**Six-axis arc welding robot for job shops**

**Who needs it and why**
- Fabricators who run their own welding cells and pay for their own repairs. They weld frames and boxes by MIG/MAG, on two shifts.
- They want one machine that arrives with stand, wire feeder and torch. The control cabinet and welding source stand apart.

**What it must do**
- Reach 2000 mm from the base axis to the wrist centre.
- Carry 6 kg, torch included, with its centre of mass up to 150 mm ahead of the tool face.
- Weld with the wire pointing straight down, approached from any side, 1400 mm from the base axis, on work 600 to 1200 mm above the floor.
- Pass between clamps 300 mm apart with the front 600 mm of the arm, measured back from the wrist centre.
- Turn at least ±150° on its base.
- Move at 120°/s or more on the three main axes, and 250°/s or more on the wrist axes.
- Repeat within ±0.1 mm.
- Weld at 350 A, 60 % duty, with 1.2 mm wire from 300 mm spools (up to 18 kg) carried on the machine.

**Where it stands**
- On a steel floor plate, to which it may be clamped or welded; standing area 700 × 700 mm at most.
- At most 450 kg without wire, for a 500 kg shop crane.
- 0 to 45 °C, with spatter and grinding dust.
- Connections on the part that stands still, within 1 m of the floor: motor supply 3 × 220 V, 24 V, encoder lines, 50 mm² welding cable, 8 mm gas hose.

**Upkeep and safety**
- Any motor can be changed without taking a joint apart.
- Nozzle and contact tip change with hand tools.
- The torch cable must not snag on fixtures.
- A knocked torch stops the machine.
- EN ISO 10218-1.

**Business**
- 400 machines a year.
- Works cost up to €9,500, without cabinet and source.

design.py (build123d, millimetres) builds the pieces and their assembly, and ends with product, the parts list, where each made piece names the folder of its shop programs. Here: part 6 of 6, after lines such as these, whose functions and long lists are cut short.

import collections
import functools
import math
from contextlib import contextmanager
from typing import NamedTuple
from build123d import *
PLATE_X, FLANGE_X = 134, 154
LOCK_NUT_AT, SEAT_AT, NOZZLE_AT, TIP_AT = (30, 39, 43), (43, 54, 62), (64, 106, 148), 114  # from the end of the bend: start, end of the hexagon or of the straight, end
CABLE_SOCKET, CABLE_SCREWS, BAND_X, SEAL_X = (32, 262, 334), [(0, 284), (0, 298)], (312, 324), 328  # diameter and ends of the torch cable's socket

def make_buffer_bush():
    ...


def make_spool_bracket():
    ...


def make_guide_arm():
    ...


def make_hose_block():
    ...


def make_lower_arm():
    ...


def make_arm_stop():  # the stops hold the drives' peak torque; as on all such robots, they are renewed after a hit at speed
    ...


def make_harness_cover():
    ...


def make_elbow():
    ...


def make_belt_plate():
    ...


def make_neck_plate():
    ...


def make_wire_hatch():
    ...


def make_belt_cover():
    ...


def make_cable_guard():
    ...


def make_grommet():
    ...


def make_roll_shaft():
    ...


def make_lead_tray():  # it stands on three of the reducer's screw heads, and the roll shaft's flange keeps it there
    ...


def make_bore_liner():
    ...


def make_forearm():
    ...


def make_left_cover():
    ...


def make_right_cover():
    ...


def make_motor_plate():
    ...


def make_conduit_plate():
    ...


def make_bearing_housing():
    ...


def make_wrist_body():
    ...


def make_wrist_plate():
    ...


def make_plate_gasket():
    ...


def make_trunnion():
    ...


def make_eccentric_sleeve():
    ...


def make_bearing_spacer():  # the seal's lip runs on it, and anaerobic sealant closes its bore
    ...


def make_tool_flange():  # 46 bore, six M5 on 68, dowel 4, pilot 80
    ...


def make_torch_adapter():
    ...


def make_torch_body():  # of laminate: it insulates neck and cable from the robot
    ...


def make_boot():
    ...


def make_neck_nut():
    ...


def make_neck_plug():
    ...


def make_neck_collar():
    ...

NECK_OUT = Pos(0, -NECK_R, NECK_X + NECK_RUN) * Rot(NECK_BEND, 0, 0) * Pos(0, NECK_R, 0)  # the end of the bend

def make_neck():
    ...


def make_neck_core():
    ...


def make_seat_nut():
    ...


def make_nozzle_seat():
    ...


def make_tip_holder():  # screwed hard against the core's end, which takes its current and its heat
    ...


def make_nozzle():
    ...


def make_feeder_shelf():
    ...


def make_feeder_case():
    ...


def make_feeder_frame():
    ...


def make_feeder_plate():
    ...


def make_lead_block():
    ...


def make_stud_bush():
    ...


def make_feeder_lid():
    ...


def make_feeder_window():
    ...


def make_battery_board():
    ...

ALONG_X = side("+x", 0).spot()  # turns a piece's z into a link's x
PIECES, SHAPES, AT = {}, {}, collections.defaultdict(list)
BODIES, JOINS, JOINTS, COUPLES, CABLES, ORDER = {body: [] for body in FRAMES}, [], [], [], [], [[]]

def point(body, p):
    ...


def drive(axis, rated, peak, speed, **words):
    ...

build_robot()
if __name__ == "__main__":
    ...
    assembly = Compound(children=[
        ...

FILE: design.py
        *[place * SHAPES["Power socket"] for place in AT["Power socket"]],  # Power socket
        *[place * SHAPES["Power plug"] for place in AT["Power plug"]],  # Power plug
        *[place * SHAPES["Power gland"] for place in AT["Power gland"]],  # Power gland
        *[place * SHAPES["Screw M4x8"] for place in AT["Screw M4x8"]],  # Screw M4x8
        *[place * SHAPES["Signal socket"] for place in AT["Signal socket"]],  # Signal socket
        *[place * SHAPES["Signal plug"] for place in AT["Signal plug"]],  # Signal plug
        *[place * SHAPES["Signal gland"] for place in AT["Signal gland"]],  # Signal gland
        *[place * SHAPES["Weld socket"] for place in AT["Weld socket"]],  # Weld socket
        *[place * SHAPES["Weld terminal"] for place in AT["Weld terminal"]],  # Weld terminal
        *[place * SHAPES["Screw M4x10"] for place in AT["Screw M4x10"]],  # Screw M4x10
        *[place * SHAPES["Feeder socket"] for place in AT["Feeder socket"]],  # Feeder socket
        *[place * SHAPES["Black screw M3x6"] for place in AT["Black screw M3x6"]],  # Black screw M3x6
        *[place * SHAPES["Gas inlet"] for place in AT["Gas inlet"]],  # Gas inlet
        *[place * SHAPES["Lock nut M10"] for place in AT["Lock nut M10"]],  # Lock nut M10
        *[place * SHAPES["Screw M3x6"] for place in AT["Screw M3x6"]],  # Screw M3x6
        *[place * SHAPES["Earth stud M4x10"] for place in AT["Earth stud M4x10"]],  # Earth stud M4x10
        *[place * SHAPES["Earth lock washer"] for place in AT["Earth lock washer"]],  # Earth lock washer
        *[place * SHAPES["Guard lock washer"] for place in AT["Guard lock washer"]],  # Guard lock washer
        *[place * SHAPES["Earth lug"] for place in AT["Earth lug"]],  # Earth lug
        *[place * SHAPES["Nut M4"] for place in AT["Nut M4"]],  # Nut M4
        *[place * SHAPES["Board post"] for place in AT["Board post"]],  # Board post
        *[place * make_battery_board() for place in AT["Battery board"]],  # Battery board
        *[place * SHAPES["Screw M6x10"] for place in AT["Screw M6x10"]],  # Screw M6x10
        *[place * SHAPES["Dowel 8x36"] for place in AT["Dowel 8x36"]],  # Dowel 8x36
        *[place * SHAPES["Diamond pin 8x36"] for place in AT["Diamond pin 8x36"]],  # Diamond pin 8x36
        *[place * SHAPES["Black screw M20x65"] for place in AT["Black screw M20x65"]],  # Black screw M20x65
        *[place * SHAPES["Washer M20"] for place in AT["Washer M20"]],  # Washer M20

        *[place * SHAPES["Nut M20"] for place in AT["Nut M20"]],  # Nut M20
        *[place * make_spool_bracket() for place in AT["Spool bracket"]],  # Spool bracket
        *[place * make_guide_arm() for place in AT["Guide arm"]],  # Guide arm
        *[place * SHAPES["Spool spindle"] for place in AT["Spool spindle"]],  # Spool spindle
        *[place * SHAPES["Spool hub"] for place in AT["Spool hub"]],  # Spool hub
        *[place * SHAPES["Black screw M6x18"] for place in AT["Black screw M6x18"]],  # Black screw M6x18
        *[place * make_hose_block() for place in AT["Hose block"]],  # Hose block
        *[place * SHAPES["Black screw M5x16"] for place in AT["Black screw M5x16"]],  # Black screw M5x16
        *[place * SHAPES["Black screw M8x16"] for place in AT["Black screw M8x16"]],  # Black screw M8x16
        *[place * SHAPES["J2 reducer case"] for place in AT["J2 reducer case"]],  # J2 reducer case
        *[place * SHAPES["J2 reducer carrier"] for place in AT["J2 reducer carrier"]],  # J2 reducer carrier
        *[place * SHAPES["J2 reducer bearing"] for place in AT["J2 reducer bearing"]],  # J2 reducer bearing
        *[place * SHAPES["J2 reducer disc"] for place in AT["J2 reducer disc"]],  # J2 reducer disc
        *[place * SHAPES["J2 reducer crank"] for place in AT["J2 reducer crank"]],  # J2 reducer crank
        *[place * SHAPES["O-ring 196"] for place in AT["O-ring 196"]],  # O-ring 196
        *[place * SHAPES["Screw M10x35"] for place in AT["Screw M10x35"]],  # Screw M10x35
        *[place * make_lower_arm() for place in AT["Lower arm"]],  # Lower arm
        *[place * SHAPES["End cap"] for place in AT["End cap"]],  # End cap
        *[place * SHAPES["Thread insert"] for place in AT["Thread insert"]],  # Thread insert
        *[place * SHAPES["Diamond pin"] for place in AT["Diamond pin"]],  # Diamond pin
        *[place * SHAPES["Dowel 16x40"] for place in AT["Dowel 16x40"]],  # Dowel 16x40
        *[place * make_arm_stop() for place in AT["Arm stop"]],  # Arm stop
        *[place * SHAPES["Black screw M12x50"] for place in AT["Black screw M12x50"]],  # Black screw M12x50
        *[place * make_harness_cover() for place in AT["Harness cover"]],  # Harness cover
        *[place * SHAPES["Harness tie"] for place in AT["Harness tie"]],  # Harness tie
        *[place * SHAPES["Cable clip"] for place in AT["Cable clip"]],  # Cable clip
        *[place * SHAPES["Screw M3x8"] for place in AT["Screw M3x8"]],  # Screw M3x8
        *[place * SHAPES["Screw M5x10"] for place in AT["Screw M5x10"]],  # Screw M5x10
        *[place * SHAPES["Black screw M14x120"] for place in AT["Black screw M14x120"]],  # Black screw M14x120
        *[place * SHAPES["J2 motor frame"] for place in AT["J2 motor frame"]],  # J2 motor frame
        *[place * SHAPES["J2 motor stator"] for place in AT["J2 motor stator"]],  # J2 motor stator
        *[place * SHAPES["J2 motor rotor"] for place in AT["J2 motor rotor"]],  # J2 motor rotor
        *[place * SHAPES["J2 motor brake"] for place in AT["J2 motor brake"]],  # J2 motor brake
        *[place * SHAPES["J2 motor encoder"] for place in AT["J2 motor encoder"]],  # J2 motor encoder
        *[place * SHAPES["J2 motor cap"] for place in AT["J2 motor cap"]],  # J2 motor cap
        *[place * SHAPES["J2 motor power plug"] for place in AT["J2 motor power plug"]],  # J2 motor power plug
        *[place * SHAPES["J2 motor encoder plug"] for place in AT["J2 motor encoder plug"]],  # J2 motor encoder plug
        *[place * SHAPES["J2 motor bearing"] for place in AT["J2 motor bearing"]],  # J2 motor bearing
        *[place * SHAPES["J2 reducer input gear"] for place in AT["J2 reducer input gear"]],  # J2 reducer input gear
        *[place * SHAPES["Screw M8x30"] for place in AT["Screw M8x30"]],  # Screw M8x30
        *[place * SHAPES["Screw M10x28"] for place in AT["Screw M10x28"]],  # Screw M10x28
        *[place * make_elbow() for place in AT["Elbow"]],  # Elbow
        *[place * SHAPES["J3 reducer case"] for place in AT["J3 reducer case"]],  # J3 reducer case
        *[place * SHAPES["J3 reducer carrier"] for place in AT["J3 reducer carrier"]],  # J3 reducer carrier
        *[place * SHAPES["J3 reducer bearing"] for place in AT["J3 reducer bearing"]],  # J3 reducer bearing
        *[place * SHAPES["J3 reducer disc"] for place in AT["J3 reducer disc"]],  # J3 reducer disc
        *[place * SHAPES["J3 reducer crank"] for place in AT["J3 reducer crank"]],  # J3 reducer crank
        *[place * SHAPES["O-ring 156"] for place in AT["O-ring 156"]],  # O-ring 156
        *[place * SHAPES["Screw M8x40"] for place in AT["Screw M8x40"]],  # Screw M8x40
        *[place * SHAPES["J4 reducer housing"] for place in AT["J4 reducer housing"]],  # J4 reducer housing
        *[place * SHAPES["J4 reducer output"] for place in AT["J4 reducer output"]],  # J4 reducer output
        *[place * SHAPES["J4 reducer input"] for place in AT["J4 reducer input"]],  # J4 reducer input
        *[place * SHAPES["Screw M6x28"] for place in AT["Screw M6x28"]],  # Screw M6x28
        *[place * make_lead_tray() for place in AT["Lead tray"]],  # Lead tray
        *[place * make_roll_shaft() for place in AT["Roll shaft"]],  # Roll shaft
        *[place * SHAPES["Dowel 6x20"] for place in AT["Dowel 6x20"]],  # Dowel 6x20
        *[place * SHAPES["Diamond pin 6x20"] for place in AT["Diamond pin 6x20"]],  # Diamond pin 6x20
        *[place * SHAPES["Lead clip"] for place in AT["Lead clip"]],  # Lead clip
        *[place * SHAPES["Screw M8x25"] for place in AT["Screw M8x25"]],  # Screw M8x25
        *[place * SHAPES["Shaft seal 200"] for place in AT["Shaft seal 200"]],  # Shaft seal 200
        *[place * SHAPES["J4 pulley"] for place in AT["J4 pulley"]],  # J4 pulley
        *[place * SHAPES["Screw M4x28"] for place in AT["Screw M4x28"]],  # Screw M4x28
        *[place * SHAPES["J4 motor frame"] for place in AT["J4 motor frame"]],  # J4 motor frame
        *[place * SHAPES["J4 motor stator"] for place in AT["J4 motor stator"]],  # J4 motor stator
        *[place * SHAPES["J4 motor rotor"] for place in AT["J4 motor rotor"]],  # J4 motor rotor
        *[place * SHAPES["J4 motor brake"] for place in AT["J4 motor brake"]],  # J4 motor brake
        *[place * SHAPES["J4 motor encoder"] for place in AT["J4 motor encoder"]],  # J4 motor encoder
        *[place * SHAPES["J4 motor cap"] for place in AT["J4 motor cap"]],  # J4 motor cap
        *[place * SHAPES["J4 motor power plug"] for place in AT["J4 motor power plug"]],  # J4 motor power plug
        *[place * SHAPES["J4 motor encoder plug"] for place in AT["J4 motor encoder plug"]],  # J4 motor encoder plug
        *[place * SHAPES["J4 motor bearing"] for place in AT["J4 motor bearing"]],  # J4 motor bearing
        *[place * make_belt_plate() for place in AT["Belt plate"]],  # Belt plate
        *[place * SHAPES["Screw M6x16"] for place in AT["Screw M6x16"]],  # Screw M6x16
        *[place * SHAPES["J4 motor pulley"] for place in AT["J4 motor pulley"]],  # J4 motor pulley
        *[place * SHAPES["Set screw M4x5"] for place in AT["Set screw M4x5"]],  # Set screw M4x5
        *[place * SHAPES["Washer M5"] for place in AT["Washer M5"]],  # Washer M5
        *[place * SHAPES["Screw M5x20"] for place in AT["Screw M5x20"]],  # Screw M5x20
        *[place * SHAPES["J4 belt"] for place in AT["J4 belt"]],  # J4 belt
        *[place * SHAPES["Dowel 4x12"] for place in AT["Dowel 4x12"]],  # Dowel 4x12
        *[place * make_belt_cover() for place in AT["Belt cover"]],  # Belt cover
        *[place * SHAPES["Clinch nut M4"] for place in AT["Clinch nut M4"]],  # Clinch nut M4
        *[place * make_bore_liner() for place in AT["Bore liner"]],  # Bore liner
        *[place * SHAPES["Junction block"] for place in AT["Junction block"]],  # Junction block
        *[place * SHAPES["Screw M4x16"] for place in AT["Screw M4x16"]],  # Screw M4x16
        *[place * SHAPES["Earth stud M4x14"] for place in AT["Earth stud M4x14"]],  # Earth stud M4x14
        *[place * make_buffer_bush() for place in AT["Buffer bush"]],  # Buffer bush
        *[place * SHAPES["Buffer sleeve J3"] for place in AT["Buffer sleeve J3"]],  # Buffer sleeve J3
        *[place * SHAPES["Washer M12"] for place in AT["Washer M12"]],  # Washer M12
        *[place * SHAPES["Black screw M12x55"] for place in AT["Black screw M12x55"]],  # Black screw M12x55
        *[place * SHAPES["Elbow clip"] for place in AT["Elbow clip"]],  # Elbow clip
        *[place * make_grommet() for place in AT["Grommet"]],  # Grommet
        *[place * SHAPES["Harness seal"] for place in AT["Harness seal"]],  # Harness seal
        *[place * SHAPES["Cable gland"] for place in AT["Cable gland"]],  # Cable gland
        *[place * SHAPES["Blanking plug"] for place in AT["Blanking plug"]],  # Blanking plug
        *[place * make_wire_hatch() for place in AT["Wire hatch"]],  # Wire hatch
        *[place * make_neck_plate() for place in AT["Neck plate"]],  # Neck plate
        *[place * make_cable_guard() for place in AT["Cable guard"]],  # Cable guard
        *[place * SHAPES["Torch signal plug"] for place in AT["Torch signal plug"]],  # Torch signal plug
        *[place * SHAPES["Plug nut"] for place in AT["Plug nut"]],  # Plug nut
        *[place * SHAPES["Black screw M10x90"] for place in AT["Black screw M10x90"]],  # Black screw M10x90
        *[place * SHAPES["O-ring 100"] for place in AT["O-ring 100"]],  # O-ring 100
        *[place * SHAPES["J3 motor frame"] for place in AT["J3 motor frame"]],  # J3 motor frame
        *[place * SHAPES["J3 motor stator"] for place in AT["J3 motor stator"]],  # J3 motor stator
        *[place * SHAPES["J3 motor rotor"] for place in AT["J3 motor rotor"]],  # J3 motor rotor
        *[place * SHAPES["J3 motor brake"] for place in AT["J3 motor brake"]],  # J3 motor brake
        *[place * SHAPES["J3 motor encoder"] for place in AT["J3 motor encoder"]],  # J3 motor encoder
        *[place * SHAPES["J3 motor cap"] for place in AT["J3 motor cap"]],  # J3 motor cap
        *[place * SHAPES["J3 motor power plug"] for place in AT["J3 motor power plug"]],  # J3 motor power plug
        *[place * SHAPES["J3 motor encoder plug"] for place in AT["J3 motor encoder plug"]],  # J3 motor encoder plug
        *[place * SHAPES["J3 motor bearing"] for place in AT["J3 motor bearing"]],  # J3 motor bearing
        *[place * SHAPES["J3 reducer input gear"] for place in AT["J3 reducer input gear"]],  # J3 reducer input gear
        *[place * make_forearm() for place in AT["Forearm"]],  # Forearm
        *[place * make_conduit_plate() for place in AT["Conduit plate"]],  # Conduit plate
        *[place * make_wrist_body() for place in AT["Wrist body"]],  # Wrist body
        *[place * make_eccentric_sleeve() for place in AT["Eccentric sleeve"]],  # Eccentric sleeve
        *[place * SHAPES["Needle bearing"] for place in AT["Needle bearing"]],  # Needle bearing
        *[place * SHAPES["Washer M4"] for place in AT["Washer M4"]],  # Washer M4
        *[place * SHAPES["Pinion shaft"] for place in AT["Pinion shaft"]],  # Pinion shaft
        *[place * SHAPES["Thrust washer"] for place in AT["Thrust washer"]],  # Thrust washer
        *[place * SHAPES["Key"] for place in AT["Key"]],  # Key
        *[place * SHAPES["Crown gear"] for place in AT["Crown gear"]],  # Crown gear
        *[place * SHAPES["End washer"] for place in AT["End washer"]],  # End washer
        *[place * SHAPES["Flush plug M10"] for place in AT["Flush plug M10"]],  # Flush plug M10
        *[place * SHAPES["Shaft seal 50"] for place in AT["Shaft seal 50"]],  # Shaft seal 50
        *[place * SHAPES["Flange gear"] for place in AT["Flange gear"]],  # Flange gear
        *[place * SHAPES["Flange bearing inner ring"] for place in AT["Flange bearing inner ring"]],  # Flange bearing inner ring
        *[place * SHAPES["Flange bearing outer ring"] for place in AT["Flange bearing outer ring"]],  # Flange bearing outer ring
        *[place * make_tool_flange() for place in AT["Tool flange"]],  # Tool flange
        *[place * SHAPES["Diamond pin 4x28"] for place in AT["Diamond pin 4x28"]],  # Diamond pin 4x28
        *[place * SHAPES["Screw M5x28"] for place in AT["Screw M5x28"]],  # Screw M5x28
        *[place * make_plate_gasket() for place in AT["Plate gasket"]],  # Plate gasket
        *[place * make_wrist_plate() for place in AT["Wrist plate"]],  # Wrist plate
        *[place * SHAPES["Screw M5x25"] for place in AT["Screw M5x25"]],  # Screw M5x25
        *[place * SHAPES["Shaft seal 80"] for place in AT["Shaft seal 80"]],  # Shaft seal 80
        *[place * SHAPES["J5 reducer housing"] for place in AT["J5 reducer housing"]],  # J5 reducer housing
        *[place * SHAPES["J5 reducer output"] for place in AT["J5 reducer output"]],  # J5 reducer output
        *[place * SHAPES["J5 reducer input"] for place in AT["J5 reducer input"]],  # J5 reducer input
        *[place * SHAPES["Screw M4x25"] for place in AT["Screw M4x25"]],  # Screw M4x25
        *[place * make_trunnion() for place in AT["Trunnion"]],  # Trunnion
        *[place * SHAPES["Pinion seal"] for place in AT["Pinion seal"]],  # Pinion seal
        *[place * SHAPES["Bevel bearing inner ring"] for place in AT["Bevel bearing inner ring"]],  # Bevel bearing inner ring
        *[place * SHAPES["Bevel bearing outer ring"] for place in AT["Bevel bearing outer ring"]],  # Bevel bearing outer ring
        *[place * SHAPES["Bevel pinion"] for place in AT["Bevel pinion"]],  # Bevel pinion
        *[place * SHAPES["Bevel shim"] for place in AT["Bevel shim"]],  # Bevel shim
        *[place * make_bearing_spacer() for place in AT["Bearing spacer"]],  # Bearing spacer
        *[place * SHAPES["Trunnion seal"] for place in AT["Trunnion seal"]],  # Trunnion seal
        *[place * make_bearing_housing() for place in AT["Bearing housing"]],  # Bearing housing
        *[place * SHAPES["Support bearing inner ring"] for place in AT["Support bearing inner ring"]],  # Support bearing inner ring
        *[place * SHAPES["Support bearing outer ring"] for place in AT["Support bearing outer ring"]],  # Support bearing outer ring
        *[place * SHAPES["J5 pulley"] for place in AT["J5 pulley"]],  # J5 pulley
        *[place * SHAPES["J6 pulley"] for place in AT["J6 pulley"]],  # J6 pulley
        *[place * SHAPES["J5 motor frame"] for place in AT["J5 motor frame"]],  # J5 motor frame
        *[place * SHAPES["J5 motor stator"] for place in AT["J5 motor stator"]],  # J5 motor stator
        *[place * SHAPES["J5 motor rotor"] for place in AT["J5 motor rotor"]],  # J5 motor rotor
        *[place * SHAPES["J5 motor brake"] for place in AT["J5 motor brake"]],  # J5 motor brake
        *[place * SHAPES["J5 motor encoder"] for place in AT["J5 motor encoder"]],  # J5 motor encoder
        *[place * SHAPES["J5 motor cap"] for place in AT["J5 motor cap"]],  # J5 motor cap
        *[place * SHAPES["J5 motor power plug"] for place in AT["J5 motor power plug"]],  # J5 motor power plug
        *[place * SHAPES["J5 motor encoder plug"] for place in AT["J5 motor encoder plug"]],  # J5 motor encoder plug
        *[place * SHAPES["J5 motor bearing"] for place in AT["J5 motor bearing"]],  # J5 motor bearing
        *[place * make_motor_plate() for place in AT["Motor plate"]],  # Motor plate
        *[place * SHAPES["J5 motor pulley"] for place in AT["J5 motor pulley"]],  # J5 motor pulley
        *[place * SHAPES["Screw M5x14"] for place in AT["Screw M5x14"]],  # Screw M5x14
        *[place * SHAPES["J5 belt"] for place in AT["J5 belt"]],  # J5 belt
        *[place * SHAPES["J6 motor frame"] for place in AT["J6 motor frame"]],  # J6 motor frame
        *[place * SHAPES["J6 motor stator"] for place in AT["J6 motor stator"]],  # J6 motor stator
        *[place * SHAPES["J6 motor rotor"] for place in AT["J6 motor rotor"]],  # J6 motor rotor
        *[place * SHAPES["J6 motor brake"] for place in AT["J6 motor brake"]],  # J6 motor brake
        *[place * SHAPES["J6 motor encoder"] for place in AT["J6 motor encoder"]],  # J6 motor encoder
        *[place * SHAPES["J6 motor cap"] for place in AT["J6 motor cap"]],  # J6 motor cap
        *[place * SHAPES["J6 motor power plug"] for place in AT["J6 motor power plug"]],  # J6 motor power plug
        *[place * SHAPES["J6 motor encoder plug"] for place in AT["J6 motor encoder plug"]],  # J6 motor encoder plug
        *[place * SHAPES["J6 motor bearing"] for place in AT["J6 motor bearing"]],  # J6 motor bearing
        *[place * SHAPES["J6 motor pulley"] for place in AT["J6 motor pulley"]],  # J6 motor pulley
        *[place * SHAPES["J6 belt"] for place in AT["J6 belt"]],  # J6 belt
        *[place * make_left_cover() for place in AT["Left cover"]],  # Left cover
        *[place * make_right_cover() for place in AT["Right cover"]],  # Right cover
        *[place * SHAPES["Conduit"] for place in AT["Conduit"]],  # Conduit
        *[place * make_torch_adapter() for place in AT["Torch adapter"]],  # Torch adapter
        *[place * SHAPES["Screw M5x18"] for place in AT["Screw M5x18"]],  # Screw M5x18
        *[place * SHAPES["Collision sensor"] for place in AT["Collision sensor"]],  # Collision sensor
        *[place * make_torch_body() for place in AT["Torch body"]],  # Torch body
        *[place * SHAPES["Dowel 4x16"] for place in AT["Dowel 4x16"]],  # Dowel 4x16
        *[place * SHAPES["Dowel 5x10"] for place in AT["Dowel 5x10"]],  # Dowel 5x10
        *[place * SHAPES["Cable socket"] for place in AT["Cable socket"]],  # Cable socket
        *[place * SHAPES["Contact band"] for place in AT["Contact band"]],  # Contact band
        *[place * SHAPES["Socket seal"] for place in AT["Socket seal"]],  # Socket seal
        *[place * make_boot() for place in AT["Boot"]],  # Boot
        *[place * make_neck_plug() for place in AT["Neck plug"]],  # Neck plug
        *[place * make_neck_nut() for place in AT["Neck nut"]],  # Neck nut
        *[place * make_neck_collar() for place in AT["Neck collar"]],  # Neck collar
        *[place * make_neck() for place in AT["Neck"]],  # Neck
        *[place * SHAPES["Core sleeve"] for place in AT["Core sleeve"]],  # Core sleeve
        *[place * make_neck_core() for place in AT["Neck core"]],  # Neck core
        *[place * SHAPES["Set screw M4x10"] for place in AT["Set screw M4x10"]],  # Set screw M4x10
        *[place * make_seat_nut() for place in AT["Seat nut"]],  # Seat nut
        *[place * make_nozzle_seat() for place in AT["Nozzle seat"]],  # Nozzle seat
        *[place * SHAPES["Insulator rear thread"] for place in AT["Insulator rear thread"]],  # Insulator rear thread
        *[place * SHAPES["Insulator front thread"] for place in AT["Insulator front thread"]],  # Insulator front thread
        *[place * SHAPES["Insulator"] for place in AT["Insulator"]],  # Insulator
        *[place * make_tip_holder() for place in AT["Tip holder"]],  # Tip holder
        *[place * SHAPES["Contact tip"] for place in AT["Contact tip"]],  # Contact tip
        *[place * make_nozzle() for place in AT["Nozzle"]],  # Nozzle
        *[place * make_feeder_shelf() for place in AT["Feeder shelf"]],  # Feeder shelf
        *[place * make_feeder_case() for place in AT["Feeder case"]],  # Feeder case
        *[place * SHAPES["Feeder earth lug"] for place in AT["Feeder earth lug"]],  # Feeder earth lug
        *[place * SHAPES["Clinch nut M3"] for place in AT["Clinch nut M3"]],  # Clinch nut M3
        *[place * SHAPES["Clinch nut M6"] for place in AT["Clinch nut M6"]],  # Clinch nut M6
        *[place * SHAPES["Earth stud M4x8"] for place in AT["Earth stud M4x8"]],  # Earth stud M4x8
        *[place * SHAPES["Red coupling"] for place in AT["Red coupling"]],  # Red coupling
        *[place * SHAPES["Blue coupling"] for place in AT["Blue coupling"]],  # Blue coupling
        *[place * SHAPES["Gas valve"] for place in AT["Gas valve"]],  # Gas valve
        *[place * SHAPES["Screw M6x18"] for place in AT["Screw M6x18"]],  # Screw M6x18
        *[place * make_feeder_frame() for place in AT["Feeder frame"]],  # Feeder frame
        *[place * SHAPES["Lead grommet"] for place in AT["Lead grommet"]],  # Lead grommet
        *[place * SHAPES["Feed pinion"] for place in AT["Feed pinion"]],  # Feed pinion
        *[place * SHAPES["Wire drive"] for place in AT["Wire drive"]],  # Wire drive
        *[place * SHAPES["Feed roll"] for place in AT["Feed roll"]],  # Feed roll
        *[place * make_feeder_plate() for place in AT["Feeder plate"]],  # Feeder plate
        *[place * SHAPES["Screw M4x6"] for place in AT["Screw M4x6"]],  # Screw M4x6
        *[place * SHAPES["Control socket"] for place in AT["Control socket"]],  # Control socket
        *[place * make_stud_bush() for place in AT["Stud bush"]],  # Stud bush
        *[place * SHAPES["Current stud"] for place in AT["Current stud"]],  # Current stud
        *[place * SHAPES["Washer M10"] for place in AT["Washer M10"]],  # Washer M10
        *[place * SHAPES["Brass nut M10"] for place in AT["Brass nut M10"]],  # Brass nut M10
        *[place * SHAPES["Weld lug"] for place in AT["Weld lug"]],  # Weld lug
        *[place * SHAPES["Lug washer"] for place in AT["Lug washer"]],  # Lug washer
        *[place * SHAPES["Lug spring washer"] for place in AT["Lug spring washer"]],  # Lug spring washer
        *[place * SHAPES["Screw M10x16"] for place in AT["Screw M10x16"]],  # Screw M10x16
        *[place * make_lead_block() for place in AT["Lead block"]],  # Lead block
        *[place * SHAPES["Weld lead clip"] for place in AT["Weld lead clip"]],  # Weld lead clip
        *[place * SHAPES["Nut M5"] for place in AT["Nut M5"]],  # Nut M5
        *[place * SHAPES["Screw M4x20"] for place in AT["Screw M4x20"]],  # Screw M4x20
        *[place * SHAPES["Lid catch"] for place in AT["Lid catch"]],  # Lid catch
        *[place * make_feeder_lid() for place in AT["Feeder lid"]],  # Feeder lid
        *[place * SHAPES["Catch strike"] for place in AT["Catch strike"]],  # Catch strike
        *[place * make_feeder_window() for place in AT["Feeder window"]],  # Feeder window
        *[place * SHAPES["Lid pull"] for place in AT["Lid pull"]],  # Lid pull
        *[place * SHAPES["Case leaf"] for place in AT["Case leaf"]],  # Case leaf
        *[place * SHAPES["Lid leaf"] for place in AT["Lid leaf"]],  # Lid leaf
        *[place * SHAPES["Countersunk screw M4x10"] for place in AT["Countersunk screw M4x10"]],  # Countersunk screw M4x10
        *[place * SHAPES["Torch plug nut"] for place in AT["Torch plug nut"]],  # Torch plug nut
        *[place * SHAPES["Torch plug sleeve"] for place in AT["Torch plug sleeve"]],  # Torch plug sleeve
        *[place * SHAPES["Sleeve tie"] for place in AT["Sleeve tie"]],  # Sleeve tie
    ])

    product = {
        "name": "Six-axis arc welding robot, 2000 mm reach",
        "yearly": 400,
        "pieces": PIECES,
        "bodies": BODIES,
        "joins": JOINS,
        "joints": JOINTS,
        "stops": [{"joint": "feeder lid", "at": 0, "between": ["Feeder lid-1", "Feeder case-1"]}],
        "couples": COUPLES,
        "drives": [
            drive("J1", 1100, 2700, 175), drive("J2", 1450, 3900, 140), drive("J3", 400, 1000, 220), drive("J4", 100, 300, 300), drive("J5", 28, 80, 300), drive("J6", 21, 60, 430, **{"with": "J5"}),
            {"joint": "wire feed", "by": ["Wire drive-1", "Feed pinion-1"], "rated": 2.2, "peak": 4.5, "speed": 1150, "brake": False},  # 20 m of wire a minute
        ],
        "tools": [{"on": "Tool flange-1", "at": point("flange", (FLANGE_X, 0, 0)), "payload_kg": 6}],
        # The controller's cabinet, which is left out, holds the supplies, the six servo drivers and the stop circuit; its stop button opens the drivers' contactor and drops the brakes. Each driver trips on its motor's overload.
        # Drivers, 3 x 220 V: power cable, power socket, then to each motor's power plug. J1, J2: 14 A, 42 A peak, 4 mm2. J3: 8 A, 24 A peak, 2.5 mm2. J4: 4.5 A, 14 A peak, 1 mm2. J5, J6: 1.6 A, 5 A peak, 0.5 mm2.
        # The phases of J1 to J4 take the power socket's twelve 50 A poles; those of J5 and J6 and the six brakes' pairs take its eighteen 10 A poles.
        # Brakes, 24 V 5 A: one output each, on a pair in that motor's power lead. J1, J2: 1 A. J3: 0.8 A. J4: 0.4 A. J5, J6: 0.3 A.
        # Encoders, 5 V 1 A and RS-485: signal cable, signal socket, then to each motor's encoder plug. The battery board holds their count at 3.6 V, 0.3 mA.
        # J3 to J6 run in the sleeved harness to the junction block in the elbow, and from there in leads of their own. The phases and earths of J3 and J4 take its 25 A poles, all else its 10 A poles.
        # Wire feeder, 24 V, fused at 6.3 A in the welding source: feeder socket, harness, junction block, control socket, then to the feed motor (3.5 A, 7.2 A peak) and the gas valve (0.25 A).
        # In both its sockets poles 1 and 2 together are the motor's plus, 3 and 4 its minus, 5 and 6 the valve, 7 to 10 the motor's encoder, and 12 is earth.
        # Collision sensor, 24 V 20 mA break contact in the stop circuit: a pair beside the torch cable, the outlet on the torch plug, its lead to the torch signal plug, junction block, signal socket.
        # Welding current, 350 A at 60 %, 50 mm2: weld socket, clipped cable, lug, current stud in its two bushes, lug, lead, lug, the wire drive's Euro socket, torch cable, cable socket, neck core, tip holder, contact tip; it returns by the work's own clamp.
        # The core's sleeve insulates it from the neck, the insulator the nozzle from the neck, and the torch body all of them from the robot.
        # Gas: gas inlet, blue hose (in the harness as far as the elbow), valve, red hose, the nipple on the torch plug, torch cable, cable socket, neck core, the tip holder's holes, nozzle.
        # Earth: the power cable's core goes to a stud on the panel, on in the harness to a stud in the elbow, and in the control lead to a stud in the feeder case; each motor's lead has an earth core to its frame.
        "cables": CABLES,
        "order": ORDER[0],
        "show": [
            {"move": {"J1": 40, "J2": 45, "J3": 10, "J4": 30, "J5": -35, "J6": -60}, "seconds": 1.5},
            {"move": {"J1": -10, "J2": 52, "J3": 0, "J4": -25, "J5": -45, "J6": -20, "wire feed": 720, "spool": 90}, "seconds": 2, "steady": True},
            {"move": {"J1": -120, "J2": 10, "J3": -25, "J4": 90, "J5": -130, "J6": 120}, "seconds": 1.5},
            {"move": {"J1": 0, "J2": 0, "J3": 0, "J4": 0, "J5": 0, "J6": 0}, "seconds": 1.5},
        ],
        "stands": False,
        "mounted": ["Pedestal foot-1"],
        "spec": {
            "grams": 390000,  # an estimate: 260 kg of robot, with pedestal, feeder, spool holder and torch
            "flows": [{"of": "argon", "bar": 0.5, "in": point("flange", (CABLE_SOCKET[1] + 3, 3, 0)), "out": point("flange", (ALONG_X * NECK_OUT * Pos(7, 0, NOZZLE_AT[2] - 3)).position), "bore": 2.5}],
        },
    }
